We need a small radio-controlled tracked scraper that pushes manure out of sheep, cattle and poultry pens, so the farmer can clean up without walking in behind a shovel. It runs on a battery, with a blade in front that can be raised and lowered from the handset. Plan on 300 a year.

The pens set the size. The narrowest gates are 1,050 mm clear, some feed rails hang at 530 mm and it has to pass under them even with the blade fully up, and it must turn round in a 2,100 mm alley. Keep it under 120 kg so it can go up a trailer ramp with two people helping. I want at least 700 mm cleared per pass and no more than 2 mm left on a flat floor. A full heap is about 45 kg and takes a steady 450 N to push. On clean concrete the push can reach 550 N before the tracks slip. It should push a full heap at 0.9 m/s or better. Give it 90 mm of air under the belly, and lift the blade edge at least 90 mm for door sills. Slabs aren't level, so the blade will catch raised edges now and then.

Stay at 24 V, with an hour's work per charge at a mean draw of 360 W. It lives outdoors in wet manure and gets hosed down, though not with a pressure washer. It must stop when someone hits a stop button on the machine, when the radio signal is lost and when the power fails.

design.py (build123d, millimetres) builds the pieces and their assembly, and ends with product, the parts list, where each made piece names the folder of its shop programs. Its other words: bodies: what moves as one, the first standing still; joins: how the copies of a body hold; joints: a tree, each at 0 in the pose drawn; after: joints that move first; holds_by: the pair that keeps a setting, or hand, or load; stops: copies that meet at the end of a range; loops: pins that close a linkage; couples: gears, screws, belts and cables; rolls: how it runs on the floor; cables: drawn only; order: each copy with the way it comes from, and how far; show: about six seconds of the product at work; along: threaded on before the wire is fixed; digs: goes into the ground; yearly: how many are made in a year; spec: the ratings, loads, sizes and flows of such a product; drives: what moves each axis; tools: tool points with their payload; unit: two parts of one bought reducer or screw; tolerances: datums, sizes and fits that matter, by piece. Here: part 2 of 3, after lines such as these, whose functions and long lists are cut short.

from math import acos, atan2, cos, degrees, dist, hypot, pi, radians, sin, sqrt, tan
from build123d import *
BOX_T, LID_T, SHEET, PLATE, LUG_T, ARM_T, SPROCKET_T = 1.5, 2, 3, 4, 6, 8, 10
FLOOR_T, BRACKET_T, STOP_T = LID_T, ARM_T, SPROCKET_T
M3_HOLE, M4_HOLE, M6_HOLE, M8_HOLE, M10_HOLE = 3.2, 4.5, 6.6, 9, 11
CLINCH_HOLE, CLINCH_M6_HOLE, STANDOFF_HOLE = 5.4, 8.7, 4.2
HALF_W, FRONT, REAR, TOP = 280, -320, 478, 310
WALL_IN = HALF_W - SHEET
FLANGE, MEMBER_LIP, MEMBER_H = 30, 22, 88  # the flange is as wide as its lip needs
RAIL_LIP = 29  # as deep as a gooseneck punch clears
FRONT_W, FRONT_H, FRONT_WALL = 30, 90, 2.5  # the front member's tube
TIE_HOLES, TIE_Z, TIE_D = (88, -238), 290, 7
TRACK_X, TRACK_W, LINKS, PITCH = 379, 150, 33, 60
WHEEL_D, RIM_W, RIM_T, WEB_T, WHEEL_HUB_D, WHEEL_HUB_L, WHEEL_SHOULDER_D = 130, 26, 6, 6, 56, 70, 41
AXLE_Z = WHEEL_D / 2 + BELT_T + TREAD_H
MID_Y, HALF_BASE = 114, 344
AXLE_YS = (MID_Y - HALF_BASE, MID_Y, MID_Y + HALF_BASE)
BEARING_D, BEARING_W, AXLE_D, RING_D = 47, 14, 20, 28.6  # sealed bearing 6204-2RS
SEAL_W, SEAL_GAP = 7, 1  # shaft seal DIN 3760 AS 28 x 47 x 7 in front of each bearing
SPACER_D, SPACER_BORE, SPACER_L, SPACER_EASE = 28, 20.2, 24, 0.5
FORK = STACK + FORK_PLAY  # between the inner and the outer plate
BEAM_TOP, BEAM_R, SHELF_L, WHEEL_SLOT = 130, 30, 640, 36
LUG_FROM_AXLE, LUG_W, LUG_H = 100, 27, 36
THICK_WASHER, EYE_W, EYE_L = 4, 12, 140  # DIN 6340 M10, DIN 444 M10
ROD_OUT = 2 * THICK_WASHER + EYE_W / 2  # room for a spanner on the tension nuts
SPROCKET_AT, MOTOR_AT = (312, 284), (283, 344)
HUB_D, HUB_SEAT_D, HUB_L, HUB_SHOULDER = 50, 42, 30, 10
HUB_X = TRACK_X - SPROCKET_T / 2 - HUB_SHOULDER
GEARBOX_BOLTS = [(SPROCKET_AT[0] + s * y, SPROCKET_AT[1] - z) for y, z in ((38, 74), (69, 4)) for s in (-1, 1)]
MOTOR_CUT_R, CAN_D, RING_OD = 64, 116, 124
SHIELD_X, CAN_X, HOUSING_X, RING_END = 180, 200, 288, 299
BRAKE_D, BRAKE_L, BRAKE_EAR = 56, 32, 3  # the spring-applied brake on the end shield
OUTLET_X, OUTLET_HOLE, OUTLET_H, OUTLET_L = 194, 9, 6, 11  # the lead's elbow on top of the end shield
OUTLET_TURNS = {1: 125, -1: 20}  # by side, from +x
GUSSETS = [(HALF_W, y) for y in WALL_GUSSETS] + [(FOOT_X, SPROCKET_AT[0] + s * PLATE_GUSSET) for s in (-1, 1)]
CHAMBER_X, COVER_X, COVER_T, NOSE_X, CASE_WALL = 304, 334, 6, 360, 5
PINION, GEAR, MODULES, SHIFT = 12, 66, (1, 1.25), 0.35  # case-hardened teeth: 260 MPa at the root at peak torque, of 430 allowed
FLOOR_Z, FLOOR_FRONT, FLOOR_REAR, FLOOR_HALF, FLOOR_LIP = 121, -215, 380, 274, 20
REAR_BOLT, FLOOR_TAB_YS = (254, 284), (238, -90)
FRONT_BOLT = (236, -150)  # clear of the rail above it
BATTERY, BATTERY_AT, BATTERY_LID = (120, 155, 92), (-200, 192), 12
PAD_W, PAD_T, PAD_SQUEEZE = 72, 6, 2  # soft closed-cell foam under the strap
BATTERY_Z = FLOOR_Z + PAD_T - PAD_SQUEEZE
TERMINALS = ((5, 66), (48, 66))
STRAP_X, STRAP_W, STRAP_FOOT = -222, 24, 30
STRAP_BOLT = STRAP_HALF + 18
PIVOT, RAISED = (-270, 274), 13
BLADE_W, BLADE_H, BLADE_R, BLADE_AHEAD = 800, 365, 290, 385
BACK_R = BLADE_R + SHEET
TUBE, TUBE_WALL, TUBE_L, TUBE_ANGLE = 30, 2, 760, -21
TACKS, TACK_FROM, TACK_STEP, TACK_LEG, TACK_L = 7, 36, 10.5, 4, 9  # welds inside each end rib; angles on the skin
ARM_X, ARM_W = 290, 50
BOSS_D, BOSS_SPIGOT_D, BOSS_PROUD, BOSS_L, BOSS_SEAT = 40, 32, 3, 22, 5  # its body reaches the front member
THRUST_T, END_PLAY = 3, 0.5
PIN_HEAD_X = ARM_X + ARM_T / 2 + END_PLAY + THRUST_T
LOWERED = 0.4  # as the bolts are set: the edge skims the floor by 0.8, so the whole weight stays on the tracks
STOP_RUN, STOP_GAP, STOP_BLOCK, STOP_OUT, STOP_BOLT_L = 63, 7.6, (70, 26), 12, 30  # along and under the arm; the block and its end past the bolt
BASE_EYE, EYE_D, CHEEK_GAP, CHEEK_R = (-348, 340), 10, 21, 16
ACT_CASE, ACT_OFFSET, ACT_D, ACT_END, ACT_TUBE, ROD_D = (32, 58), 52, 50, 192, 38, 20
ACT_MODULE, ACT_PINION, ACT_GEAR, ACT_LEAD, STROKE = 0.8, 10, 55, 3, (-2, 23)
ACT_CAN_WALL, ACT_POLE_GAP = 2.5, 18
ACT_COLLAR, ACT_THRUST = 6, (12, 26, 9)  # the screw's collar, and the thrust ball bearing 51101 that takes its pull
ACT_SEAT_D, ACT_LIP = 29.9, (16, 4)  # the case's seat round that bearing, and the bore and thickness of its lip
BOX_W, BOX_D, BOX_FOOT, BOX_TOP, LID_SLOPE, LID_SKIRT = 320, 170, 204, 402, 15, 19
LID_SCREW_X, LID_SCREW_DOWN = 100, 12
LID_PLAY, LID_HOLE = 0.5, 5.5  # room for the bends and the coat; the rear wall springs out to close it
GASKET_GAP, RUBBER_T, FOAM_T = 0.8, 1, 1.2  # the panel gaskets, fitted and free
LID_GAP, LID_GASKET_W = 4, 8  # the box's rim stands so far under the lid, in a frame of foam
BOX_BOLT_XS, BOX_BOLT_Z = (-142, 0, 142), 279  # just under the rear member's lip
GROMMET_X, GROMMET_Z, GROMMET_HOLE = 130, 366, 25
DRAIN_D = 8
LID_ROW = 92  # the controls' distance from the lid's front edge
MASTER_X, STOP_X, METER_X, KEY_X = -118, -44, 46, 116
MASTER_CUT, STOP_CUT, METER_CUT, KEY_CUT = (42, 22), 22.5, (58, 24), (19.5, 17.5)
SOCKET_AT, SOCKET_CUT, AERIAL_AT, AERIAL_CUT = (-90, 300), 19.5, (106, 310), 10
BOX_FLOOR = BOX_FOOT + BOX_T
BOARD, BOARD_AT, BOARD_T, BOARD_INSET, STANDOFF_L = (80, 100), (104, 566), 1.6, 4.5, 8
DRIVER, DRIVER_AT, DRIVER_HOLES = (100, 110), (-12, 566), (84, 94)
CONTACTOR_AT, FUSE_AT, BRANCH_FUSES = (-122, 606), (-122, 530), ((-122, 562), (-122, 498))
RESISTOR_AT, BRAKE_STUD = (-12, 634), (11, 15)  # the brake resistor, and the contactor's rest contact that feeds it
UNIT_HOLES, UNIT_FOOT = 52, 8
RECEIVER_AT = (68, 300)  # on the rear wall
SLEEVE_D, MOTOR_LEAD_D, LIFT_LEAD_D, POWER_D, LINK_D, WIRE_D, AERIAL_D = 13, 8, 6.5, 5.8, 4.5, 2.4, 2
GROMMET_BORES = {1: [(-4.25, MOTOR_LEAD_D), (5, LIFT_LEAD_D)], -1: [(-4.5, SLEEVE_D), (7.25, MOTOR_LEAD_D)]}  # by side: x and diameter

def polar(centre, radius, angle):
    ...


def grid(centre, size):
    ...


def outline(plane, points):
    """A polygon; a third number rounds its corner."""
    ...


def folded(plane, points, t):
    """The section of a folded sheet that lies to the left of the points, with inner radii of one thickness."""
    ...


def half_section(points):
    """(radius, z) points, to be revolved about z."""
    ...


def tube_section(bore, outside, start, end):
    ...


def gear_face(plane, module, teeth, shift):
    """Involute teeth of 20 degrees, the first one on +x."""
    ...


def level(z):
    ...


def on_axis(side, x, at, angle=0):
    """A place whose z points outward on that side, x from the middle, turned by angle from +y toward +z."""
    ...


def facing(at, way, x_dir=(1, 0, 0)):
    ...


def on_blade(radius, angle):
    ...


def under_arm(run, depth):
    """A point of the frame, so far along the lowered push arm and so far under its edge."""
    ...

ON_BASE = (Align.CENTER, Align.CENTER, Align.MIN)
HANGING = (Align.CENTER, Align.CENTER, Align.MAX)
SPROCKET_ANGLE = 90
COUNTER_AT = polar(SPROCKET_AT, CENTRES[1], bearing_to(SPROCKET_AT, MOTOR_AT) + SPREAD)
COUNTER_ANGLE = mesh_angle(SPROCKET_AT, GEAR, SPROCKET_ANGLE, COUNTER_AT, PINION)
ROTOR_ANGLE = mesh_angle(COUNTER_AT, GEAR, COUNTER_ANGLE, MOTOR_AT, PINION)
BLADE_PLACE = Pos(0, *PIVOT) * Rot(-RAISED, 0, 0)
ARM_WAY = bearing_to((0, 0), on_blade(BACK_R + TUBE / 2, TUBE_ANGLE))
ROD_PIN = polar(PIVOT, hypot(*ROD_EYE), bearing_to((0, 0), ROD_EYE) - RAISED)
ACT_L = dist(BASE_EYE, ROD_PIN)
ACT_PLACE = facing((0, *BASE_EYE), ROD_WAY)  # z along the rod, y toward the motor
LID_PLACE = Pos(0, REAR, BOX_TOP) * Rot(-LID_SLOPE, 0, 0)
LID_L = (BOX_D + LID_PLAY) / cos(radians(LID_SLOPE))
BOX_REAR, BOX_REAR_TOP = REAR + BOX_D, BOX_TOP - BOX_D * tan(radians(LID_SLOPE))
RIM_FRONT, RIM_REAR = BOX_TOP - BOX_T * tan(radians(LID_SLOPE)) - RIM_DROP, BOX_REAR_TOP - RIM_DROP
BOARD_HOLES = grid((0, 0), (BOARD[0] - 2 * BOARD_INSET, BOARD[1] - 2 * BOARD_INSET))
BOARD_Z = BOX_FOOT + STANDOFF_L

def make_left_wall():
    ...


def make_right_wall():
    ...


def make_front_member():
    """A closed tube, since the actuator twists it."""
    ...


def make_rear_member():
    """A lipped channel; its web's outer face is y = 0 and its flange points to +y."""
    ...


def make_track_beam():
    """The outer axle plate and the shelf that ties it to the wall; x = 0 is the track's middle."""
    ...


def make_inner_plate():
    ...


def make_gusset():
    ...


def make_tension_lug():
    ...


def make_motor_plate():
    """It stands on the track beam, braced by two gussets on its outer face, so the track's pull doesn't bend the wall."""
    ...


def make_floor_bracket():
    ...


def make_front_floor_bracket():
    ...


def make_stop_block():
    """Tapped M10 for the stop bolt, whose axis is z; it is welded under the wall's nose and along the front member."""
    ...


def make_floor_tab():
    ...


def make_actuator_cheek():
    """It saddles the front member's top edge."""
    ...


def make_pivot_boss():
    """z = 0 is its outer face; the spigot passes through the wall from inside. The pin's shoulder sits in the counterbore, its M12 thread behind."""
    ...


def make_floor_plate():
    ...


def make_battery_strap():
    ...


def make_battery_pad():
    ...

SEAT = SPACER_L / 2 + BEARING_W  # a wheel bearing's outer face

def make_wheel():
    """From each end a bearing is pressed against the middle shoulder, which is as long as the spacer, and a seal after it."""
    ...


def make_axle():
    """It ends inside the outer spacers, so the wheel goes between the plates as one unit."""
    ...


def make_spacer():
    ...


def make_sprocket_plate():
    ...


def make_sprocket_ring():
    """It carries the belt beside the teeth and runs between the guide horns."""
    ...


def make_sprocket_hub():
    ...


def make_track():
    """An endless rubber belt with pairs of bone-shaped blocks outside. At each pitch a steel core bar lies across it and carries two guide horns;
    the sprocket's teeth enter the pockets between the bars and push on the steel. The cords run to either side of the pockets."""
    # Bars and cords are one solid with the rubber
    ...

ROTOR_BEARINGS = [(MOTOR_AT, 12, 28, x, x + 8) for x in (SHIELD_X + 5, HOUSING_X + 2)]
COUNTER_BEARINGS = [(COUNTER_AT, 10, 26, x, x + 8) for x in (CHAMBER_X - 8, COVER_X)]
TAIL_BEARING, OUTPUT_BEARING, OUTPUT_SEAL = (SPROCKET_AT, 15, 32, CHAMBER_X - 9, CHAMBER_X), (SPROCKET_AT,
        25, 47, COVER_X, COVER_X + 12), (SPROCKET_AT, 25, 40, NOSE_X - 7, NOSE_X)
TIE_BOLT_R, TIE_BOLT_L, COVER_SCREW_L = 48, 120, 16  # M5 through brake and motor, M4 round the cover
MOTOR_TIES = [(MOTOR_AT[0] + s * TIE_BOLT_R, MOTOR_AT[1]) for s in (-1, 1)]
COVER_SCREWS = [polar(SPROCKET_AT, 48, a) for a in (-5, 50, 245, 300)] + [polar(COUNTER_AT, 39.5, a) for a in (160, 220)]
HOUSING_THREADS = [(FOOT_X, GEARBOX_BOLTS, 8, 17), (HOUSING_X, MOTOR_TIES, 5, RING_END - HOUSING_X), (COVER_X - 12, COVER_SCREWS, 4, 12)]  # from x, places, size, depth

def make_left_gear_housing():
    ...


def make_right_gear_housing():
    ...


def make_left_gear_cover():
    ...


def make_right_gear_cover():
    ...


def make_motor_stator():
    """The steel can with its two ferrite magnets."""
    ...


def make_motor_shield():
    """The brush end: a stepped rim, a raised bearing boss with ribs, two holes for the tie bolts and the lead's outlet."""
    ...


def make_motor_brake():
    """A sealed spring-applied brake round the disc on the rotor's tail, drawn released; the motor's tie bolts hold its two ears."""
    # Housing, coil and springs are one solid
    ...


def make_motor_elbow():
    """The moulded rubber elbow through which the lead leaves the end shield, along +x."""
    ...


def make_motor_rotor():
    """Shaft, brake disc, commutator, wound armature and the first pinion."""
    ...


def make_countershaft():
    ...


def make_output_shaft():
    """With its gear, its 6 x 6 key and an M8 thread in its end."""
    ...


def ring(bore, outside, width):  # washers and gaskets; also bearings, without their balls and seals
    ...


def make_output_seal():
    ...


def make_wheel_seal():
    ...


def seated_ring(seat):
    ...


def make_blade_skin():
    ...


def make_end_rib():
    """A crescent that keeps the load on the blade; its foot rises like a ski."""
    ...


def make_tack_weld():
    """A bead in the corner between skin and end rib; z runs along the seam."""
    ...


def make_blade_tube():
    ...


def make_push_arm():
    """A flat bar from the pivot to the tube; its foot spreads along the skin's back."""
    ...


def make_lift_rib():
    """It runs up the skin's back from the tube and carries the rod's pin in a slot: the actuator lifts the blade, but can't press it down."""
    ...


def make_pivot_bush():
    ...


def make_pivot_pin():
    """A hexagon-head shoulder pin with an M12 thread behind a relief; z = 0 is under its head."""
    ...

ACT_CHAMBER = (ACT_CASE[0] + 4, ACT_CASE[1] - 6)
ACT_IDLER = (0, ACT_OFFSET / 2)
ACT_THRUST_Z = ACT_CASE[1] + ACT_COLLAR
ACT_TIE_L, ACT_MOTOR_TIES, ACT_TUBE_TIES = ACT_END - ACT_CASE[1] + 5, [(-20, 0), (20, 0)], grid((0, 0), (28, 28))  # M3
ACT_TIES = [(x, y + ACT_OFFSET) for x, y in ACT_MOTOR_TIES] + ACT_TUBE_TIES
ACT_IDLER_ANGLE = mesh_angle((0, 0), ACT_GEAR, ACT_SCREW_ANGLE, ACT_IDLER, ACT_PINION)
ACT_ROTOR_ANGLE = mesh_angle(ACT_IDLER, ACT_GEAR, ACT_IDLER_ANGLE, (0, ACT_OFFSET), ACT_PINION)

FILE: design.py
def make_actuator_case():
    """The gear case with the rear eye. Its seat reaches into the tube and holds the screw's thrust bearing behind a lip."""
    # The halves that close round gears and bearing are one solid
    lip = ACT_THRUST_Z + ACT_THRUST[2]
    with BuildPart() as part:
        with BuildSketch(level(ACT_CASE[0])):
            with Locations(ACT_IDLER):
                SlotCenterToCenter(ACT_OFFSET, ACT_D + 2, rotation=90)
        extrude(amount=ACT_CASE[1] - ACT_CASE[0])
        fillet(part.edges().group_by(Axis.Z)[0], 4)
        with BuildSketch(Plane.YZ):
            Circle(11)
            Rectangle(22, ACT_CASE[0], align=(Align.CENTER, Align.MIN))
            Circle(EYE_D / 2 + 0.05, mode=Mode.SUBTRACT)
        extrude(amount=ROD_D / 2, both=True)
        with BuildSketch(level(ACT_CHAMBER[0])):
            with Locations(ACT_IDLER):
                SlotCenterToCenter(ACT_OFFSET, ACT_D - 4, rotation=90)
        extrude(amount=ACT_CHAMBER[1] - ACT_CHAMBER[0], mode=Mode.SUBTRACT)
        for y, radius, start, end in ((0, 4, ACT_CHAMBER[1], ACT_CASE[1]), (ACT_OFFSET, 3, ACT_CHAMBER[1], ACT_CASE[1]),
                                      (ACT_IDLER[1], 2.5, ACT_CHAMBER[0] - 2, ACT_CHAMBER[1] + 4)):
            with Locations((0, y, start)):
                Cylinder(radius, end - start, align=ON_BASE, mode=Mode.SUBTRACT)
        with Locations(*[(*p, ACT_CHAMBER[1]) for p in ACT_TIES]):
            Cylinder(1.5, ACT_CASE[1] - ACT_CHAMBER[1], align=ON_BASE, mode=Mode.SUBTRACT)
        revolve(tube_section(ACT_THRUST[1], ACT_SEAT_D, ACT_CASE[1], lip))
        revolve(tube_section(ACT_LIP[0], ACT_SEAT_D, lip, lip + ACT_LIP[1]))
    return part.part


def make_actuator_stator():
    """The steel can with its two magnets."""
    with BuildPart() as part:
        revolve(tube_section(ACT_D - 2 * ACT_CAN_WALL, ACT_D, ACT_CASE[1] + 18, ACT_END - 5))
        with BuildSketch(level(ACT_CASE[1] + 30)):
            Circle(ACT_D / 2 - ACT_CAN_WALL)
            Circle(17.5, mode=Mode.SUBTRACT)
            Rectangle(ACT_D, ACT_POLE_GAP, mode=Mode.SUBTRACT)
        extrude(amount=ACT_END - ACT_CASE[1] - 65)
    return part.part


def make_actuator_neck():
    with BuildPart() as part:
        revolve(tube_section(ACT_D - 6, ACT_D, ACT_CASE[1], ACT_CASE[1] + 10))
    return part.part


def make_actuator_flange():
    with BuildPart() as part:
        revolve(tube_section(6, ACT_D + 1, ACT_CASE[1] + 10, ACT_CASE[1] + 18))
        with Locations(*[(*p, ACT_CASE[1] + 18) for p in ACT_MOTOR_TIES]):
            Hole(M3_HOLE / 2)
    return part.part


def make_actuator_cap():
    with BuildPart() as part:
        revolve(half_section([(3, ACT_END - 5), (ACT_D / 2 + 0.5, ACT_END - 5), (ACT_D / 2 + 0.5, ACT_END, 2),
                              (6, ACT_END), (5, ACT_END + 3), (0, ACT_END + 3), (0, ACT_END), (3, ACT_END)]))
        with Locations(*[(*p, ACT_END) for p in ACT_MOTOR_TIES]):
            Hole(M3_HOLE / 2)
    return part.part


def make_actuator_tube():
    """A fluted extrusion with the rod's wiper at its end."""
    with BuildPart() as part:
        with BuildSketch(level(ACT_CASE[1])):
            RectangleRounded(ACT_TUBE, ACT_TUBE, 5)
            with PolarLocations(ACT_TUBE / 2, 4):
                with Locations((0, -7), (0, 7)):
                    Circle(2.5, mode=Mode.SUBTRACT)
        extrude(amount=ACT_END - 8 - ACT_CASE[1])
        with BuildSketch(level(ACT_END - 8)):
            RectangleRounded(ACT_TUBE + 1, ACT_TUBE + 1, 6)
        extrude(amount=8)
        revolve(half_section([(0, ACT_CASE[1]), (15, ACT_CASE[1]), (15, ACT_END - 14), (ROD_D / 2 + 0.05, ACT_END - 14), (ROD_D / 2 + 0.05, ACT_END), (0, ACT_END)]),
                mode=Mode.SUBTRACT)
        with Locations(*[(*p, ACT_END) for p in ACT_TUBE_TIES]):
            Hole(M3_HOLE / 2)
    return part.part


def make_actuator_rod():
    """The tube with its eye, and the screw's nut at its inner end."""
    nut = ACT_END - 14 - STROKE[1] - 24
    with BuildPart() as part:
        revolve(half_section([(6.05, nut), (14.9, nut), (14.9, nut + 24), (ROD_D / 2, nut + 24),
                              (ROD_D / 2, ACT_L + 9), (ROD_D / 2 - 2, ACT_L + 11), (0, ACT_L + 11), (0, ACT_L - 15),
                              (8, ACT_L - 15), (8, nut + 24), (6.05, nut + 24)]))
        with Locations(facing((0, 0, ACT_L), (1, 0, 0), (0, 1, 0))):
            Cylinder(EYE_D / 2 + 0.05, ROD_D, mode=Mode.SUBTRACT)
    return part.part


def make_actuator_screw():
    with BuildPart() as part:
        revolve(half_section([(0, ACT_CHAMBER[0] + 1), (3, ACT_CHAMBER[0] + 1), (3, ACT_CHAMBER[1]), (3.98, ACT_CHAMBER[1]), (3.98, ACT_CASE[1]),
                              (11, ACT_CASE[1]), (11, ACT_THRUST_Z), (6, ACT_THRUST_Z), (6, ACT_END - 6), (0, ACT_END - 6)]))
        extrude(gear_face(level(ACT_CHAMBER[0] + 1), ACT_MODULE, ACT_GEAR, -SHIFT), 7, dir=(0, 0, 1))
    return part.part


def make_actuator_idler():
    with BuildPart() as part:
        with Locations((0, 0, ACT_CHAMBER[0] - 2)):
            Cylinder(2.48, ACT_CHAMBER[1] - ACT_CHAMBER[0] + 6, align=ON_BASE)
        extrude(gear_face(level(ACT_CHAMBER[0] + 0.5), ACT_MODULE, ACT_PINION, SHIFT), 9, dir=(0, 0, 1))
        extrude(gear_face(level(ACT_CHAMBER[0] + 9.5), ACT_MODULE, ACT_GEAR, -SHIFT), 5, dir=(0, 0, 1))
    return part.part


def make_actuator_rotor():
    with BuildPart() as part:
        revolve(half_section([(0, ACT_CHAMBER[1] - 1), (2.98, ACT_CHAMBER[1] - 1), (2.98, ACT_CASE[1] + 18.2),
                              (6, ACT_CASE[1] + 18.2), (6, ACT_CASE[1] + 22), (14, ACT_CASE[1] + 24), (17, ACT_CASE[1] + 32),
                              (17, ACT_END - 37), (14, ACT_END - 28), (8, ACT_END - 26), (8, ACT_END - 5.2),
                              (2.98, ACT_END - 5.2), (2.98, ACT_END - 1), (0, ACT_END - 1)]))
        extrude(gear_face(level(ACT_CHAMBER[0] + 9), ACT_MODULE, ACT_PINION, SHIFT), 6, dir=(0, 0, 1))
    return part.part


# ---------------------------------------------------------------- control box
LID_SCREWS = [(x, y, z - LID_SCREW_DOWN, way) for y, z, way in ((REAR, BOX_TOP, -1), (BOX_REAR, BOX_REAR_TOP, 1)) for x in (-LID_SCREW_X, LID_SCREW_X)]
STANDOFFS = [(BOARD_AT[0] + x, BOARD_AT[1] + y) for x, y in BOARD_HOLES]
UNIT_SCREWS = grid(DRIVER_AT, DRIVER_HOLES) + [(x + s * UNIT_HOLES / 2, y) for x, y in (CONTACTOR_AT, FUSE_AT, *BRANCH_FUSES, RESISTOR_AT) for s in (-1, 1)]


def make_box_wrap():
    """Front, floor and back of the box in one."""
    with BuildPart() as part:
        extrude(folded(Plane.YZ, [(REAR, RIM_FRONT), (REAR, BOX_FOOT), (BOX_REAR, BOX_FOOT), (BOX_REAR, RIM_REAR)], BOX_T), BOX_W / 2, both=True)
        front = [((x, BOX_BOLT_Z), CLINCH_M6_HOLE) for x in BOX_BOLT_XS] + [((s * GROMMET_X, GROMMET_Z), GROMMET_HOLE) for s in (-1, 1)]
        holes = [(x, REAR, z, d) for (x, z), d in front] + [(x, BOX_REAR, z, d) for (x, z), d in ((SOCKET_AT, SOCKET_CUT), (AERIAL_AT, AERIAL_CUT))]
        for x, y, z, d in holes + [(x, y, z, CLINCH_HOLE) for x, y, z, _ in LID_SCREWS]:
            with Locations(facing((x, y, z), (0, 1, 0))):
                Cylinder(d / 2, 2 * BOX_T, mode=Mode.SUBTRACT)
        for places, d in ((STANDOFFS, STANDOFF_HOLE), (UNIT_SCREWS, CLINCH_HOLE)):
            with Locations(*[(*p, BOX_FLOOR) for p in places]):
                Hole(d / 2, BOX_T)
    return part.part


# An end's corners, in the plane of the box's side
BOX_END = [(REAR + BOX_T, BOX_FLOOR), (BOX_REAR - BOX_T, BOX_FLOOR), (BOX_REAR - BOX_T, RIM_REAR + BOX_T * tan(radians(LID_SLOPE))), (REAR + BOX_T, RIM_FRONT)]


def make_box_end():
    """A plain side of the box; only the drains at its lower corners are open, so that a hose can't reach the driver."""
    with BuildPart() as part:
        with BuildSketch(Plane.YZ):
            Polygon(*BOX_END, align=None)
            with Locations(*BOX_END[:2]):
                Circle(DRAIN_D / 2, mode=Mode.SUBTRACT)
        extrude(amount=BOX_T / 2, both=True)
    return part.part


def make_box_lid():
    """Its underside is z = 0; the front and rear skirts hang plumb when it lies on the sloping box."""
    down, half = -90 + LID_SLOPE, BOX_W / 2 + LID_T
    front, rear = LID_T * tan(radians(45 + LID_SLOPE / 2)), LID_L - LID_T * tan(radians(45 - LID_SLOPE / 2))
    with BuildSketch() as key_hole:
        Circle(KEY_CUT[0] / 2)
        Rectangle(2 * KEY_CUT[0], KEY_CUT[1], mode=Mode.INTERSECT)
    with BuildPart() as part:
        extrude(folded(Plane.YZ, [polar((0, 0), LID_SKIRT, down), (0, 0), (LID_L, 0), polar((LID_L, 0), LID_SKIRT, down)], LID_T), half - LID_T, both=True)
        extrude(folded(Plane.XZ.offset(-front), [(-half, -LID_SKIRT + 1), (-half, 0), (half, 0), (half, -LID_SKIRT + 1)], LID_T), rear - front, dir=(0, 1, 0))
        with BuildSketch():
            for x, size in ((MASTER_X, MASTER_CUT), (METER_X, METER_CUT)):
                with Locations((x, LID_ROW)):
                    Rectangle(*size)
            with Locations((STOP_X, LID_ROW)):
                Circle(STOP_CUT / 2)
            with Locations((KEY_X, LID_ROW)):
                add(key_hole.sketch)
        extrude(amount=LID_T, mode=Mode.SUBTRACT)
        with Locations(*[LID_PLACE.inverse() * facing((x, y, z), (0, way, 0)) for x, y, z, way in LID_SCREWS]):
            Cylinder(LID_HOLE / 2, 4 * LID_T, mode=Mode.SUBTRACT)
    return part.part


def make_lid_gasket():
    """A frame of closed-cell foam under the lid; the box's rim sinks a third of the way into it."""
    wide, long = BOX_W + 3, LID_L - 0.5
    with BuildPart() as part:
        with BuildSketch():
            RectangleRounded(wide, long, 1)
            RectangleRounded(wide - 2 * LID_GASKET_W, long - 2 * LID_GASKET_W, 3, mode=Mode.SUBTRACT)
        extrude(amount=PAD_T)
    return part.part


def make_control_board():
    with BuildPart() as part:
        with BuildSketch():
            RectangleRounded(*BOARD, 2)
            with Locations(*BOARD_HOLES):
                Circle(M3_HOLE / 2, mode=Mode.SUBTRACT)
        extrude(amount=BOARD_T)
    return part.part


# ---------------------------------------------------------------- bought electrics
def make_battery_case():  # one block for case, cells and protection board
    with BuildPart() as part:
        with BuildSketch():
            RectangleRounded(BATTERY[0] - 1, BATTERY[1] - 1, 3)
        extrude(amount=BATTERY[2] - BATTERY_LID)
    return part.part


def make_battery_lid():
    with BuildPart() as part:
        with BuildSketch(level(BATTERY[2] - BATTERY_LID)):
            RectangleRounded(*BATTERY[:2], 3)
        extrude(amount=BATTERY_LID)
        fillet(part.edges().group_by(Axis.Z)[-1], 2.5)
        with BuildSketch(level(BATTERY[2])):
            with Locations((0, -4)):
                RectangleRounded(BATTERY[0] - 16, BATTERY[1] - 40, 3)
            with Locations((STRAP_X - BATTERY_AT[0], 0)):  # the strap's channel
                Rectangle(STRAP_W + 0.6, BATTERY[1], mode=Mode.SUBTRACT)
        extrude(amount=2)
        with Locations(*[(*p, BATTERY[2]) for p in TERMINALS]):
            Cylinder(7, 9, align=ON_BASE)
    return part.part


def make_terminal_boot():
    """Pushed over a battery post; the lead leaves through its neck."""
    with BuildPart() as part:
        revolve(half_section([(6.9, 0), (8.5, 0), (8.5, 10, 2), (4.2, 16), (4.2, 22), (POWER_D / 2, 22), (POWER_D / 2, 15), (6.9, 9)]))
    return part.part


def make_motor_driver():
    """A finned aluminium body over the board, with a terminal strip along each side."""
    with BuildPart() as part:
        Box(*DRIVER, UNIT_FOOT, align=ON_BASE)
        Box(DRIVER[0] - 36, DRIVER[1], 20, align=ON_BASE)
        with GridLocations(7.5, 0, 9, 1):
            Box(2, DRIVER[1], 46, align=ON_BASE)
        with GridLocations(DRIVER[0] - 18, 0, 2, 1):
            Box(14, 72, 22, align=ON_BASE)
        with Locations(*grid((0, 0), DRIVER_HOLES)):
            Cylinder(M4_HOLE / 2, UNIT_FOOT, align=ON_BASE, mode=Mode.SUBTRACT)
    return part.part


def footed_unit(size, studs):
    """A body on a foot with two holes for M4 screws, and two studs on top."""
    with BuildPart() as part:
        Box(UNIT_HOLES + 12, size[1], UNIT_FOOT, align=ON_BASE)
        Box(*size, align=ON_BASE)
        with GridLocations(studs, 0, 2, 1):
            Cylinder(3, size[2] + 10, align=ON_BASE)
        with GridLocations(UNIT_HOLES, 0, 2, 1):
            Cylinder(M4_HOLE / 2, UNIT_FOOT, align=ON_BASE, mode=Mode.SUBTRACT)
    return part.part


def make_contactor():
    with BuildPart() as part:
        add(footed_unit((40, 44, 52), 22))
        with Locations(BRAKE_STUD):
            Cylinder(3, 62, align=ON_BASE)
    return part.part


def make_brake_resistor():
    return footed_unit((42, 18, 18), 30)


def make_fuse_holder():
    return footed_unit((42, 22, 22), 30)


def make_branch_fuse():
    return footed_unit((34, 16, 22), 24)


def make_receiver():
    with BuildPart() as part:
        Box(46, 26, 16, align=ON_BASE)
        chamfer(part.edges().group_by(Axis.Z)[-1], 1.5)
    return part.part


def snap_in_unit(cut, depth, high):
    """A bezel on the panel at z = 0, a body through it, and a barb at each end."""
    with BuildPart() as part:
        with BuildSketch():
            RectangleRounded(cut[0] + 6, cut[1] + 5, 2)
        extrude(amount=high)
        Box(cut[0] - 0.3, cut[1] - 0.3, depth, align=HANGING)
        barb, grip = cut[0] / 2 + 0.5, LID_T + GASKET_GAP
        extrude(outline(Plane.XZ, [(-barb, -grip), (barb, -grip), (barb - 1, -grip - 6), (1 - barb, -grip - 6)]), 4, both=True)
    return part.part


def bezel_gasket(cut):
    with BuildPart() as part:
        with BuildSketch():
            RectangleRounded(cut[0] + 5.6, cut[1] + 4.6, 2)
            Rectangle(*cut, mode=Mode.SUBTRACT)
        extrude(amount=FOAM_T)
    return part.part


def make_master_switch():
    with BuildPart() as part:
        add(snap_in_unit(MASTER_CUT, 48, 2.5))
        extrude(outline(Plane.XZ, [(-17, 2), (17, 2), (17, 6), (0, 3.5), (-17, 3)]), 8, both=True)
    return part.part


def make_battery_meter():
    return snap_in_unit(METER_CUT, 20, 2)


def make_stop_button():
    with BuildPart() as part:
        revolve(half_section([(0, -42), (10, -42), (10, -14), (11, -14), (11, 0), (15, 0), (15, 2), (9, 2), (9, 4), (17, 4), (17, 8, 2.5), (0, 9)]))
    return part.part


def make_key_switch():
    with BuildPart() as part:
        revolve(half_section([(0, -32), (8.5, -32), (8.5, -14), (9.5, -14), (9.5, 0), (15, 0), (15, 6, 2), (0, 6)]))
        with Locations((0, 13.5), (0, -13.5)):  # two flats keep it from turning with the key
            Box(20, 10, 14, align=HANGING, mode=Mode.SUBTRACT)
    return part.part


def make_key():
    with BuildPart() as part:
        extrude(outline(Plane.XZ, [(-7, 6), (7, 6), (12, 12), (12, 26, 7), (-12, 26, 7), (-12, 12)]), 3.5, both=True)
    return part.part


def make_charge_socket():
    with BuildPart() as part:
        revolve(half_section([(0, -22), (8.5, -22), (8.5, -12), (9.5, -12), (9.5, 0), (12.5, 0), (12.5, 9, 2), (0, 9)]))
    return part.part


def grommet(hole, bores):
    """A split rubber plug that seals and grips each cable; its bores are drawn as the cables stretch them."""
    seat, back = hole / 2, -BOX_T - 4
    with BuildPart() as part:
        revolve(half_section([(0, 2), (seat + 2, 2, 1), (seat + 2, 0), (seat, 0), (seat, -BOX_T),
                              (seat + 1, -BOX_T), (seat + 1, -BOX_T - 1), (seat - 0.5, back), (0, back)]))
        for x, d in bores:
            with Locations((x, 0, 2)):
                Hole(d / 2)
    return part.part


# ---------------------------------------------------------------- standard parts
HEX = {6: (10, 4), 8: (13, 5.3), 10: (16, 6.4)}  # across flats, head


def hexagon(flats, high, bore=0):
    corner = flats / 2 / cos(radians(30))
    ease = (corner - flats / 2) * 0.8
    with BuildPart() as part:
        with BuildSketch():
            RegularPolygon(corner, 6)
        extrude(amount=high)
        revolve(half_section([(bore / 2, 0), (flats / 2 - 0.05, 0), (corner + 0.05, ease), (corner + 0.05, high - ease),
                              (flats / 2 - 0.05, high), (bore / 2, high)]), mode=Mode.INTERSECT)
    return part.part


def hex_bolt(d, length):
    with BuildPart() as part:
        add(hexagon(*HEX[d]))
        revolve(half_section([(0, 0), (d / 2, 0), (d / 2, 0.6 - length), (d / 2 - 0.6, -length), (0, -length)]))
    return part.part


def pan_screw(d, length, head, high):
    with BuildPart() as part:
        revolve(half_section([(0, high), (0.3 * head, high), (head / 2, 0.45 * high), (head / 2, 0),
                              (d / 2, 0), (d / 2, 0.12 * d - length), (0.38 * d, -length), (0, -length)]))
        with Locations((0, 0, high)), PolarLocations(0, 2, angular_range=180):
            Box(0.5 * head, 0.2 * d, 0.6 * high, align=HANGING, mode=Mode.SUBTRACT)
    return part.part


def make_cable_tie():
    """Through the hole in the rail's lip, round the lift's lead and under the lip; the origin is the lip's outer lower edge."""
    wide, high = SHEET + LIFT_LEAD_D + 0.2, LIFT_LEAD_D + 0.2
    loop = lambda t: outline(Plane.XZ, [(-t, -t, 0.1 + t), (wide + t, -t, 3 + t), (wide + t, high + t, 3 + t), (-t, high + t, 0.1 + t)])
    with BuildPart() as part:
        extrude(loop(1), 1.8, both=True)
        with Locations((-1, 0, 2)):
            Box(4, 6, 5, align=(Align.MAX, Align.CENTER, Align.CENTER))
        extrude(loop(0), 1.8, both=True, mode=Mode.SUBTRACT)
    return part.part


def clinch_nut(d, hole, body, high):
    with BuildPart() as part:
        revolve(half_section([(d / 2, -0.9), (hole / 2, -0.9), (hole / 2, 0), (body / 2, 0), (body / 2, high), (d / 2, high)]))
    return part.part


def make_eye_bolt():
    """DIN 444 LB M10, threaded nearly to the eye: the eye about z, the shank along +x."""
    with BuildPart() as part:
        Cylinder(10, EYE_W)
        with Locations(facing((0, 0, 0), (1, 0, 0), (0, 1, 0))):
            Cylinder(5, EYE_L, align=ON_BASE)
        Hole(5.1)
    return part.part


CLEVIS_GRIP = CHEEK_GAP + 2 * LUG_T + 0.8


def make_clevis_pin():
    r = EYE_D / 2 - 0.02
    with BuildPart() as part:
        revolve(half_section([(0, 4), (8, 4), (9, 3), (9, 0), (r, 0), (r, -CLEVIS_GRIP), (4, -CLEVIS_GRIP),
                              (4, -CLEVIS_GRIP - 1.05), (r, -CLEVIS_GRIP - 1.05), (r, -CLEVIS_GRIP - 3),
                              (r - 1, -CLEVIS_GRIP - 4), (0, -CLEVIS_GRIP - 4)]))
    return part.part


def make_e_clip():
    with BuildPart() as part:
        with BuildSketch():
            Circle(8)
            Circle(4, mode=Mode.SUBTRACT)
            Rectangle(8, 6.8, align=(Align.MIN, Align.CENTER), mode=Mode.SUBTRACT)
        extrude(amount=1)
    return part.part


# ---------------------------------------------------------------- places
SIDES = (1, -1)  # copy 1 is on the left
WHEELS = [(s, y) for s in SIDES for y in AXLE_YS]
PLATE_FACE = FORK / 2 + PLATE  # from the track's middle to the outside of either plate
# Each axle end: side, axle, +1 for the outer plate, and the way to its lug
AXLE_ENDS = [(s, y, out, (y < MID_Y) - (y > MID_Y)) for s, y in WHEELS for out in (1, -1)]
ADJUSTERS = [end for end in AXLE_ENDS if end[3]]
FIXED_ENDS = [end for end in AXLE_ENDS if not end[3]]
FLOOR_BOLTS = [(s * x, y) for s in SIDES for x, y in (REAR_BOLT, FRONT_BOLT)]
STRAP_BOLTS = [(STRAP_X, BATTERY_AT[1] + s * STRAP_BOLT) for s in SIDES]
UP, DOWN = (0, 0, 1), (0, 0, -1)
STOP_DOWN = (0, *polar((0, 0), 1, ARM_WAY - LOWERED + 90))  # along a stop bolt, away from the arm
STOP_UP = tuple(-v for v in STOP_DOWN)


def at_wheel(side, y, along=0):
    return on_axis(side, TRACK_X + along, (y, AXLE_Z))


def at_end(side, y, out, toward, off=0):
    return facing((side * (TRACK_X + out * (PLATE_FACE + off)), y, AXLE_Z), (side * out, 0, 0), (0, toward or 1, 0))


def at_lug(side, y, out, toward, face):
    """A nut's place against one face of an adjuster's lug."""
    return facing((side * (TRACK_X + out * (PLATE_FACE + ROD_OUT)), y + toward * (LUG_FROM_AXLE + face * LUG_T / 2), AXLE_Z), (0, toward * face, 0), UP)


def at_stop(side, depth, way=STOP_DOWN):
    return facing((side * ARM_X, *under_arm(STOP_RUN, depth)), way, (side, 0, 0))


def at_tack(side, k):
    angle, chord = TACK_FROM - k * TACK_STEP, sqrt(BLADE_R**2 - (TACK_L / 2) ** 2)
    return BLADE_PLACE * facing((side * (BLADE_W / 2 - PLATE), *on_blade(chord, angle)), (0, *polar((0, 0), side, angle + 90)), (-side, 0, 0))


def at_outlet(side):
    return Pos(side * OUTLET_X, MOTOR_AT[0], MOTOR_AT[1] + RING_OD / 2) * Rot(0, 0, OUTLET_TURNS[side])


def half_turn(side):
    return Rot(0, 0, 90 - 90 * side)


def on_lid(x, z=LID_T + GASKET_GAP):
    return LID_PLACE * Pos(x, LID_ROW, z)


if __name__ == "__main__":
    beam, inner_plate, gusset, lug, motor_plate = make_track_beam(), make_inner_plate(), make_gusset(), make_tension_lug(), make_motor_plate()
    bracket, tab, cheek, boss = make_floor_bracket(), make_floor_tab(), make_actuator_cheek(), make_pivot_boss()
    front_bracket, stop_block, tack, box_end = make_front_floor_bracket(), make_stop_block(), make_tack_weld(), make_box_end()
    elbow, brake = make_motor_elbow(), make_motor_brake()
    track, wheel, axle, spacer, wheel_seal, eye_bolt = make_track(), make_wheel(), make_axle(), make_spacer(), make_wheel_seal(), make_eye_bolt()
    inner_ring, outer_ring = ring(AXLE_D, RING_D, BEARING_W), ring(RING_D + 0.1, BEARING_D, BEARING_W)
    stator, shield, rotor, countershaft, output_shaft = make_motor_stator(), make_motor_shield(), make_motor_rotor(), make_countershaft(), make_output_shaft()
    rotor_bearing, counter_bearing, tail_bearing, output_bearing = map(seated_ring, (ROTOR_BEARINGS[0], COUNTER_BEARINGS[0], TAIL_BEARING, OUTPUT_BEARING))
    seal, motor_tie, cover_screw, actuator_tie = make_output_seal(), pan_screw(5, TIE_BOLT_L,
            9, 3), pan_screw(4, COVER_SCREW_L, 7, 1.5), pan_screw(3, ACT_TIE_L, 5.5, 2)
    sprocket, guide_ring, hub = make_sprocket_plate(), make_sprocket_ring(), make_sprocket_hub()
    end_rib, arm, lift_rib, bush, pivot_pin = make_end_rib(), make_push_arm(), make_lift_rib(), make_pivot_bush(), make_pivot_pin()
    clevis_pin, e_clip, clinch_m4, clinch_m6 = make_clevis_pin(), make_e_clip(), clinch_nut(4, CLINCH_HOLE, 7.9, 2), clinch_nut(6, CLINCH_M6_HOLE, 11, 4)
    cable_tie, boot, branch_fuse, screw_m4x12 = make_cable_tie(), make_terminal_boot(), make_branch_fuse(), pan_screw(4, 12, 8, 3.1)
    bolt_m10x40, bolt_m10x20, bolt_m8, bolt_m6 = hex_bolt(10, 40), hex_bolt(10, 20), hex_bolt(8, 25), hex_bolt(6, 12)
    stop_bolt, floor_bolt = hex_bolt(10, STOP_BOLT_L), hex_bolt(8, 16)
    nut_m10, screw_m4, screw_m3 = hexagon(16, 8.4, 10), pan_screw(4, 8, 8, 3.1), pan_screw(3, 6, 5.6, 2.4)
    thick_washer, washer_m8, wide_washer, hub_washer, thrust_washer = ring(10.5, 28,
            THICK_WASHER), ring(8.4, 16, 1.6), ring(8.4, 24, 2), ring(8.4, 32, 4), ring(17, 30, THRUST_T)
    standoff, panel_nut_22, panel_nut_19, gasket_19 = ring(3, STANDOFF_HOLE, STANDOFF_L), hexagon(27, 4, 22), hexagon(23, 3, 19), ring(19, 24.6, RUBBER_T)
    assembly = Compound(children=[
        Location() * make_left_wall(),  # Left wall-1
        Location() * make_right_wall(),  # Right wall-1
        Pos(0, FRONT + FRONT_W / 2, TOP - FRONT_H / 2) * make_front_member(),  # Front member-1
        Pos(0, REAR, 0) * half_turn(-1) * make_rear_member(),  # Rear member-1
        *[Pos(s * TRACK_X, MID_Y, 0) * half_turn(s) * beam for s in SIDES],  # Track beam
        *[Pos(s * (TRACK_X - PLATE_FACE + PLATE / 2), MID_Y, 0) * inner_plate for s in SIDES],  # Inner plate
        *[Pos(s * x, y, BEAM_TOP) * half_turn(s) * gusset for s in SIDES for x, y in GUSSETS],  # Gusset
        *[Pos(s * (TRACK_X + out * PLATE_FACE), y + toward * LUG_FROM_AXLE, AXLE_Z) * half_turn(s * out) * lug for s, y, out, toward in ADJUSTERS],  # Tension lug
        *[Pos(s * (HALF_W + LUG_T / 2), 0, 0) * motor_plate for s in SIDES],  # Motor plate
        *[half_turn(s) * Pos(REAR_BOLT[0], s * REAR_BOLT[1], FLOOR_Z - FLOOR_T) * bracket for s in SIDES],  # Floor bracket
        *[half_turn(s) * Pos(FRONT_BOLT[0], s * FRONT_BOLT[1], FLOOR_Z - FLOOR_T) * front_bracket for s in SIDES],  # Front floor bracket
        *[Pos(s * WALL_IN, y, FLOOR_Z + 1) * half_turn(s) * tab for s in SIDES for y in FLOOR_TAB_YS],  # Floor tab
        *[Pos(s * (CHEEK_GAP + LUG_T) / 2, 0, 0) * cheek for s in SIDES],  # Actuator cheek
        *[on_axis(s, HALF_W + BOSS_PROUD, PIVOT) * boss for s in SIDES],  # Pivot boss
        *[at_stop(s, STOP_GAP, STOP_UP) * stop_block for s in SIDES],  # Stop block
        *[at_stop(s, STOP_BOLT_L) * stop_bolt for s in SIDES],  # Stop bolt

        *[at_stop(s, STOP_GAP + STOP_T) * nut_m10 for s in SIDES],  # Stop lock nut
        Location() * make_floor_plate(),  # Floor plate-1
        *[Pos(*p, FLOOR_Z) * wide_washer for p in FLOOR_BOLTS],  # Floor washer
        *[Pos(*p, FLOOR_Z + 2) * floor_bolt for p in FLOOR_BOLTS],  # Floor bolt, thread lock
        *[Pos(s * TRACK_X, 0, 0) * track for s in SIDES],  # Rubber track
        *[at_wheel(*w) * wheel for w in WHEELS],  # Wheel
        *[at_wheel(*w, x) * inner_ring for w in WHEELS for x in (-SEAT, SPACER_L / 2)],  # Wheel bearing inner ring
        *[at_wheel(*w, x) * outer_ring for w in WHEELS for x in (-SEAT, SPACER_L / 2)],  # Wheel bearing outer ring
        *[at_wheel(*w) * turn * Pos(0, 0, SEAT + SEAL_GAP) * wheel_seal for w in WHEELS for turn in (Rot(180, 0, 0), Rot())],  # Wheel seal
        *[at_wheel(*w, k * (SPACER_L + BEARING_W)) * spacer for w in WHEELS for k in (-1, 0, 1)],  # Spacer
        *[at_wheel(*w) * axle for w in WHEELS],  # Axle
        *[at_end(*end) * thick_washer for end in AXLE_ENDS],  # Axle washer
        *[at_end(*end, THICK_WASHER) * thick_washer for end in ADJUSTERS],  # Adjuster washer
        *[at_end(*end, ROD_OUT) * eye_bolt for end in ADJUSTERS],  # Tension eye bolt
        *[at_lug(*end, face) * nut_m10 for end in ADJUSTERS for face in (-1, 1)],  # Tension nut
        *[at_end(*end, ROD_OUT + EYE_W / 2) * bolt_m10x40 for end in ADJUSTERS],  # Idler bolt, thread lock
        *[at_end(*end, THICK_WASHER) * bolt_m10x20 for end in FIXED_ENDS],  # Roller bolt, thread lock
        Location() * make_left_gear_housing(),  # Left gear housing-1
        Location() * make_right_gear_housing(),  # Right gear housing-1
        Location() * make_left_gear_cover(),  # Left gear cover-1
        Location() * make_right_gear_cover(),  # Right gear cover-1
        *[on_axis(s, 0, MOTOR_AT, 90) * stator for s in SIDES],  # Motor stator
        *[on_axis(s, 0, MOTOR_AT, 90) * shield for s in SIDES],  # Motor shield
        *[at_outlet(s) * elbow for s in SIDES],  # Motor lead elbow
        *[on_axis(s, 0, MOTOR_AT, 90) * brake for s in SIDES],  # Motor brake
        *[on_axis(s, 0, MOTOR_AT, ROTOR_ANGLE) * rotor for s in SIDES],  # Motor rotor
        *[on_axis(s, 0, COUNTER_AT, COUNTER_ANGLE) * countershaft for s in SIDES],  # Countershaft
        *[on_axis(s, 0, SPROCKET_AT, SPROCKET_ANGLE) * output_shaft for s in SIDES],  # Output shaft
        *[on_axis(s, b[3], b[0]) * rotor_bearing for s in SIDES for b in ROTOR_BEARINGS],  # Rotor bearing
        *[on_axis(s, b[3], b[0]) * counter_bearing for s in SIDES for b in COUNTER_BEARINGS],  # Countershaft bearing
        *[on_axis(s, TAIL_BEARING[3], SPROCKET_AT) * tail_bearing for s in SIDES],  # Tail bearing
        *[on_axis(s, OUTPUT_BEARING[3], SPROCKET_AT) * output_bearing for s in SIDES],  # Output bearing
        *[on_axis(s, OUTPUT_SEAL[3], SPROCKET_AT) * seal for s in SIDES],  # Output seal
        *[on_axis(-s, BRAKE_EAR - SHIELD_X, p) * motor_tie for s in SIDES for p in MOTOR_TIES],  # Motor tie bolt
        *[on_axis(s, COVER_X + COVER_T, p) * cover_screw for s in SIDES for p in COVER_SCREWS],  # Gear cover screw
        *[on_axis(-s, -WALL_IN, p) * washer_m8 for s in SIDES for p in GEARBOX_BOLTS],  # Gearbox washer
        *[on_axis(-s, 1.6 - WALL_IN, p) * bolt_m8 for s in SIDES for p in GEARBOX_BOLTS],  # Gearbox bolt, thread lock
        *[on_axis(s, HUB_X, SPROCKET_AT, SPROCKET_ANGLE) * hub for s in SIDES],  # Sprocket hub
        *[on_axis(s, HUB_X + HUB_SHOULDER, SPROCKET_AT, SPROCKET_ANGLE) * sprocket for s in SIDES],  # Sprocket plate
        *[on_axis(s, TRACK_X + x, SPROCKET_AT) * guide_ring for s in SIDES for x in (-RIM_W / 2, SPROCKET_T / 2)],  # Sprocket ring
        *[on_axis(s, HUB_X + HUB_L, SPROCKET_AT) * hub_washer for s in SIDES],  # Hub washer
        *[on_axis(s, HUB_X + HUB_L + 4, SPROCKET_AT) * bolt_m8 for s in SIDES],  # Hub bolt, thread lock
        BLADE_PLACE * make_blade_skin(),  # Blade skin-1
        *[BLADE_PLACE * Pos(s * (BLADE_W - PLATE) / 2, 0, 0) * end_rib for s in SIDES],  # End rib
        *[at_tack(s, k) * tack for s in SIDES for k in range(TACKS)],  # Tack weld
        BLADE_PLACE * Pos(0, *on_blade(BACK_R + TUBE / 2, TUBE_ANGLE)) * Rot(TUBE_ANGLE, 0, 0) * make_blade_tube(),  # Blade tube-1
        *[BLADE_PLACE * Pos(s * ARM_X, 0, 0) * arm for s in SIDES],  # Push arm
        *[BLADE_PLACE * Pos(s * (CHEEK_GAP + LUG_T) / 2, 0, 0) * lift_rib for s in SIDES],  # Lift rib
        *[on_axis(s, ARM_X - ARM_T / 2, PIVOT) * bush for s in SIDES],  # Pivot bush
        *[on_axis(s, PIN_HEAD_X - THRUST_T, PIVOT) * thrust_washer for s in SIDES],  # Thrust washer
        *[on_axis(s, PIN_HEAD_X, PIVOT) * pivot_pin for s in SIDES],  # Pivot pin
        ACT_PLACE * make_actuator_case(),  # Actuator case-1
        ACT_PLACE * make_actuator_tube(),  # Actuator tube-1
        ACT_PLACE * Pos(0, ACT_OFFSET) * make_actuator_neck(),  # Actuator neck-1
        ACT_PLACE * Pos(0, ACT_OFFSET) * make_actuator_flange(),  # Actuator flange-1
        ACT_PLACE * Pos(0, ACT_OFFSET) * make_actuator_stator(),  # Actuator stator-1
        ACT_PLACE * Pos(0, ACT_OFFSET) * make_actuator_cap(),  # Actuator cap-1
        ACT_PLACE * Pos(0, ACT_OFFSET) * Rot(0, 0, ACT_ROTOR_ANGLE) * make_actuator_rotor(),  # Actuator rotor-1
        ACT_PLACE * Pos(*ACT_IDLER) * Rot(0, 0, ACT_IDLER_ANGLE) * make_actuator_idler(),  # Actuator idler-1
        ACT_PLACE * make_actuator_screw(),  # Actuator screw-1
        ACT_PLACE * Pos(0, 0, ACT_THRUST_Z) * ring(*ACT_THRUST),  # Actuator thrust bearing-1
        ACT_PLACE * make_actuator_rod(),  # Actuator rod-1
        *[ACT_PLACE * Pos(*p, ACT_END) * actuator_tie for p in ACT_TIES],  # Actuator tie bolt
        *[Pos(HALF_W - FLANGE, y, TOP - RAIL_LIP) * cable_tie for y in TIE_HOLES],  # Cable tie
        *[on_axis(-1, CHEEK_GAP / 2 + LUG_T, p) * clevis_pin for p in (BASE_EYE, ROD_PIN)],  # Clevis pin
        *[on_axis(1, CLEVIS_GRIP - CHEEK_GAP / 2 - LUG_T, p, -90) * e_clip for p in (BASE_EYE, ROD_PIN)],  # E-clip
        Pos(STRAP_X, BATTERY_AT[1], FLOOR_Z) * make_battery_pad(),  # Battery pad-1
        Pos(*BATTERY_AT, BATTERY_Z) * make_battery_case(),  # Battery case-1
        Pos(*BATTERY_AT, BATTERY_Z) * make_battery_lid(),  # Battery top-1
        Pos(*BATTERY_AT, BATTERY_Z) * Pos(*TERMINALS[0], BATTERY[2]) * boot,  # Plus boot-1
        Pos(*BATTERY_AT, BATTERY_Z) * Pos(*TERMINALS[1], BATTERY[2]) * boot,  # Minus boot-1
        Pos(STRAP_X, BATTERY_AT[1], FLOOR_Z) * make_battery_strap(),  # Battery strap-1
        *[facing((*p, FLOOR_Z - FLOOR_T), DOWN) * bolt_m6 for p in STRAP_BOLTS],  # Strap bolt, thread lock
        *[Pos(*p, FLOOR_Z + SHEET) * clinch_m6 for p in STRAP_BOLTS],  # Strap nut
        Location() * make_box_wrap(),  # Box wrap-1
        *[Pos(s * (BOX_W - BOX_T) / 2, 0, 0) * box_end for s in SIDES],  # Box end
        *[facing((x, REAR - SHEET, BOX_BOLT_Z), (0, -1, 0)) * bolt_m6 for x in BOX_BOLT_XS],  # Box bolt, thread lock
        *[facing((x, REAR + BOX_T, BOX_BOLT_Z), (0, 1, 0)) * clinch_m6 for x in BOX_BOLT_XS],  # Box nut
        *[facing((x, y - way * BOX_T, z), (0, -way, 0)) * clinch_m4 for x, y, z, way in LID_SCREWS],  # Clinch nut
        *[facing((*p, BOX_FOOT), DOWN) * clinch_m4 for p in UNIT_SCREWS],  # Unit nut
        facing((GROMMET_X, REAR, GROMMET_Z), (0, -1, 0)) * grommet(GROMMET_HOLE, GROMMET_BORES[1]),  # Left grommet-1
        facing((-GROMMET_X, REAR, GROMMET_Z), (0, -1, 0)) * grommet(GROMMET_HOLE, GROMMET_BORES[-1]),  # Right grommet-1
        facing((AERIAL_AT[0], BOX_REAR, AERIAL_AT[1]), (0, 1, 0)) * grommet(AERIAL_CUT, [(0, AERIAL_D)]),  # Aerial grommet-1
        *[Pos(*p, BOX_FOOT) * standoff for p in STANDOFFS],  # Standoff
        Pos(*BOARD_AT, BOARD_Z) * make_control_board(),  # Control board-1
        *[Pos(*p, BOARD_Z + BOARD_T) * screw_m3 for p in STANDOFFS],  # Board screw, thread lock
        Pos(*DRIVER_AT, BOX_FLOOR) * make_motor_driver(),  # Motor driver-1
        Pos(*CONTACTOR_AT, BOX_FLOOR) * make_contactor(),  # Contactor-1
        Pos(*RESISTOR_AT, BOX_FLOOR) * make_brake_resistor(),  # Brake resistor-1
        Pos(*FUSE_AT, BOX_FLOOR) * make_fuse_holder(),  # Main fuse-1
        *[Pos(*p, BOX_FLOOR) * branch_fuse for p in BRANCH_FUSES],  # Branch fuse
        *[Pos(*p, BOX_FLOOR + UNIT_FOOT) * screw_m4x12 for p in UNIT_SCREWS],  # Unit screw, thread lock
        facing((RECEIVER_AT[0], BOX_REAR - BOX_T, RECEIVER_AT[1]), (0, -1, 0)) * make_receiver(),  # Receiver-1
        facing((SOCKET_AT[0], BOX_REAR, SOCKET_AT[1]), (0, 1, 0)) * gasket_19,  # Panel gasket-1
        facing((SOCKET_AT[0], BOX_REAR + GASKET_GAP, SOCKET_AT[1]), (0, 1, 0)) * make_charge_socket(),  # Charge socket-1
        facing((SOCKET_AT[0], BOX_REAR - BOX_T, SOCKET_AT[1]), (0, -1, 0)) * panel_nut_19,  # Panel nut-1
        LID_PLACE * make_box_lid(),  # Box lid-1
        LID_PLACE * Pos(0, LID_L / 2 + 1, -PAD_T) * make_lid_gasket(),  # Lid gasket-1
        *[facing((x, y + way * LID_T + LID_PLAY * (way > 0), z), (0, way, 0)) * screw_m4 for x, y, z, way in LID_SCREWS],  # Lid screw, thread lock
        on_lid(MASTER_X, LID_T) * bezel_gasket(MASTER_CUT),  # Master switch gasket-1
        on_lid(METER_X, LID_T) * bezel_gasket(METER_CUT),  # Meter gasket-1
        on_lid(STOP_X, LID_T) * ring(22, 29, RUBBER_T),  # Stop button gasket-1
        on_lid(KEY_X, LID_T) * gasket_19,  # Panel gasket-2
        on_lid(MASTER_X) * make_master_switch(),  # Master switch-1
        on_lid(METER_X) * make_battery_meter(),  # Battery meter-1
        on_lid(STOP_X) * make_stop_button(),  # Stop button-1
        on_lid(STOP_X, -4) * panel_nut_22,  # Stop button nut-1
        on_lid(KEY_X) * make_key_switch(),  # Key switch-1
        on_lid(KEY_X) * make_key(),  # Key-1
        on_lid(KEY_X, -3) * panel_nut_19,  # Panel nut-2
    ])


# ---------------------------------------------------------------- product
RED, GREEN, BLACK, ZINC = "#d3122e paint", "#27332f paint", "#1c1c1e paint", "zinc steel"
STEEL, BLADE_STEEL, BOX_STEEL = "mild steel S235", "structural steel S355", "steel DC01"
GEAR_MOTOR = "left-hand and right-hand pair of brushed DC gear motors, each 24 V 350 W 3000 rpm with suppressor, two-stage spur gearbox 30.25:1 and sealed spring-applied brake 1 N m with 8 W coil"
# 0.12 N m x 30.25 x 0.9 for the gears x 0.46 for the screw x 2 pi / 3 mm = 3150 N. Lifting the blade against 550 N on its edge takes 2650 N.
ACTUATOR = ("linear actuator 24 V 60 W, 3000 N, holds 4500 N at rest, 6 mm/s, stroke 25, motor 0.12 N m at 3600 rpm, gearbox 30.25:1 and "
            "self-locking lead screw Tr12x3, limit switches, suppressor, IP65")
PACK = "sealed lithium-ion battery pack 24 V 20 Ah of 5C power cells, IP65, with 100 A BMS protection and thermistor"
BEARING = "sealed ball bearing 6204-2RS"
KEY_SWITCH = "key switch 19 mm, 24 V 10 A, IP65"
COARSE = {3: 0.5, 4: 0.7, 5: 0.8, 8: 1.25}
NAMES = {1: "left", -1: "right"}
WHEEL_NAMES = [f"{NAMES[s]} {which}" for s in SIDES for which in ("front idler", "middle roller", "rear idler")]


def made(material, finish, *names, **more):
    return {name: {"folder": name.lower().replace(" ", "_"), "material": material, "finish": finish, **more} for name in names}


def bought(name, finish, material, grams, **more):
    return {"bought": name, "finish": finish, "material": material, "grams": grams, **more}


def thread(male, d, pitch, start, end):
    return {"male": male, "d": d, "pitch": pitch, "from": list(start), "to": list(end)}


def housing_threads(side):
    return [thread(False, d, COARSE[d], (side * x, *p), (side * (x + depth), *p)) for x, places, d, depth in HOUSING_THREADS for p in places]


def unit_screw(unit, d, length, grams):
    return bought(unit, ZINC, "bolt steel 23MnB4", grams, threads=[thread(True, d, COARSE[d], (0, 0, 15 - length), (0, 0, -length))])


def copies(name, *numbers):
    return [f"{name}-{n}" for n in numbers]


def several(name, count):
    return copies(name, *range(1, count + 1))


def put(names, way=None, travel=60, **more):
    return {"put": [names] if isinstance(names, str) else names, **({"from": list(way), "travel": travel} if way else {}), **more}


def gear_motor(n):
    hand = NAMES[SIDES[n - 1]].title()
    return [f"{hand} gear housing-1", f"{hand} gear cover-1", *copies("Rotor bearing", 2 * n - 1, 2 * n), *copies("Countershaft bearing", 2 * n - 1, 2 * n),
            *copies("Motor tie bolt", 2 * n - 1, 2 * n), *copies("Gear cover screw", *range(6 * n - 5, 6 * n + 1)),
            *[f"{part}-{n}" for part in ("Motor stator", "Motor shield", "Motor lead elbow", "Motor brake", "Motor rotor", "Countershaft",
                                         "Output shaft", "Tail bearing", "Output bearing", "Output seal")]]


ACTUATOR_BODY = [f"Actuator {part}-1" for part in ("case", "tube", "neck", "flange", "stator", "cap", "thrust bearing")] + several("Actuator tie bolt", len(ACT_TIES))
ACTUATOR_MOVERS = [f"Actuator {part}-1" for part in ("rod", "screw", "idler", "rotor")]
BLADE_WELDMENT = ["Blade skin-1", "Blade tube-1", *several("End rib", 2), *several("Push arm", 2), *several("Lift rib", 2)]
UNIT_NUTS = several("Unit nut", len(UNIT_SCREWS))
TACK_WELDS = several("Tack weld", 2 * TACKS)
BOOTS = ["Plus boot-1", "Minus boot-1"]
LID_UP = (0, sin(radians(LID_SLOPE)), cos(radians(LID_SLOPE)))
LID_DOWN = tuple(-v for v in LID_UP)
BLADE_BACK = (0, *polar((0, 0), 1, TUBE_ANGLE - RAISED))


def spot(place, *point):
    return list((place * Pos(*point)).position)


def side_gussets(n):
    return several("Gusset", 2 * len(GUSSETS))[(n - 1) * len(GUSSETS):n * len(GUSSETS)]


def frame_welds(n):
    wall = f"{NAMES[SIDES[n - 1]].title()} wall-1"
    on_wall = ["Front member-1", "Rear member-1", f"Track beam-{n}", f"Motor plate-{n}", f"Pivot boss-{n}",
               f"Stop block-{n}", f"Floor bracket-{n}", f"Front floor bracket-{n}", *copies("Floor tab", 2 * n - 1, 2 * n)]
    gussets = side_gussets(n)
    pairs = [(wall, other) for other in on_wall + gussets[:2]] + [(f"Motor plate-{n}", other) for other in gussets[2:]]
    pairs += [(f"Track beam-{n}", other) for other in gussets + [f"Inner plate-{n}", f"Motor plate-{n}"]]
    pairs += [(f"{'Track beam' if out > 0 else 'Inner plate'}-{n}", f"Tension lug-{k}") for k, (s, _, out, _) in enumerate(ADJUSTERS, 1) if s == SIDES[n - 1]]
    return pairs + [("Front member-1", f"{other}-{n}") for other in ("Actuator cheek", "Pivot boss", "Stop block")]


def side_steps(n):
    """One side of the frame is welded up on the bench."""
    s = SIDES[n - 1]
    out, back = (s, 0, 0), (-s, 0, 0)
    lugs = lambda plate: [f"Tension lug-{k}" for k, end in enumerate(ADJUSTERS, 1) if end[0] == s and end[2] == plate]
    return [{"group": f"{NAMES[s]} beam", "steps": [put(f"Track beam-{n}"), put(f"Inner plate-{n}", DOWN), put(lugs(1), out), put(lugs(-1), back)]},
            {"group": f"{NAMES[s]} side",
             "steps": [put(f"{NAMES[s].title()} wall-1"), put(f"Motor plate-{n}", out), put(f"@{NAMES[s]} beam", out), put(side_gussets(n), out),
                       put(f"Pivot boss-{n}", path=[[-s * 7, 0, 0], [0, 0, -60]]),
                       put([f"Floor bracket-{n}", f"Front floor bracket-{n}", *copies("Floor tab", 2 * n - 1, 2 * n)], back)]}]


def wheel_steps(n):
    """A wheel is built up on its axle, where the seals hold the outer spacers, and lifted between the plates; its bolts take 45 N m."""
    s, y = WHEELS[n - 1]
    out, back, name = (s, 0, 0), (-s, 0, 0), WHEEL_NAMES[n - 1]
    rings = lambda k: [f"Wheel bearing inner ring-{k}", f"Wheel bearing outer ring-{k}"]
    steps = [{"group": name, "steps": [put(f"Wheel-{n}"), put(rings(2 * n - 1), back, 30), put(f"Spacer-{3 * n - 1}", out), put(rings(2 * n), out, 30),
                                       put(f"Wheel seal-{2 * n - 1}", back, 15), put(f"Wheel seal-{2 * n}", out, 15), put(f"Axle-{n}", out, 110),
                                       put(f"Spacer-{3 * n}", out, 30), put(f"Spacer-{3 * n - 2}", back, 30)]},
             put(f"@{name}", DOWN, 120)]
    for k, end in enumerate(AXLE_ENDS, 1):
        if end[:2] == (s, y):
            way = (s * end[2], 0, 0)
            steps.append(put(f"Axle washer-{k}", way, 10))
            if end[3]:
                a = ADJUSTERS.index(end) + 1
                steps += [{"group": f"adjuster {a}", "steps": [put(f"Tension eye bolt-{a}"), put(f"Tension nut-{2 * a - 1}", (0, end[3], 0))]},
                          put(f"Adjuster washer-{a}", way, 10), put(f"@adjuster {a}", (0, -end[3], 0), 50),
                          put(f"Idler bolt, thread lock-{a}", way, 42), put(f"Tension nut-{2 * a}", (0, end[3], 0), 45)]
            else:
                steps.append(put(f"Roller bolt, thread lock-{FIXED_ENDS.index(end) + 1}", way, 25))
    return steps
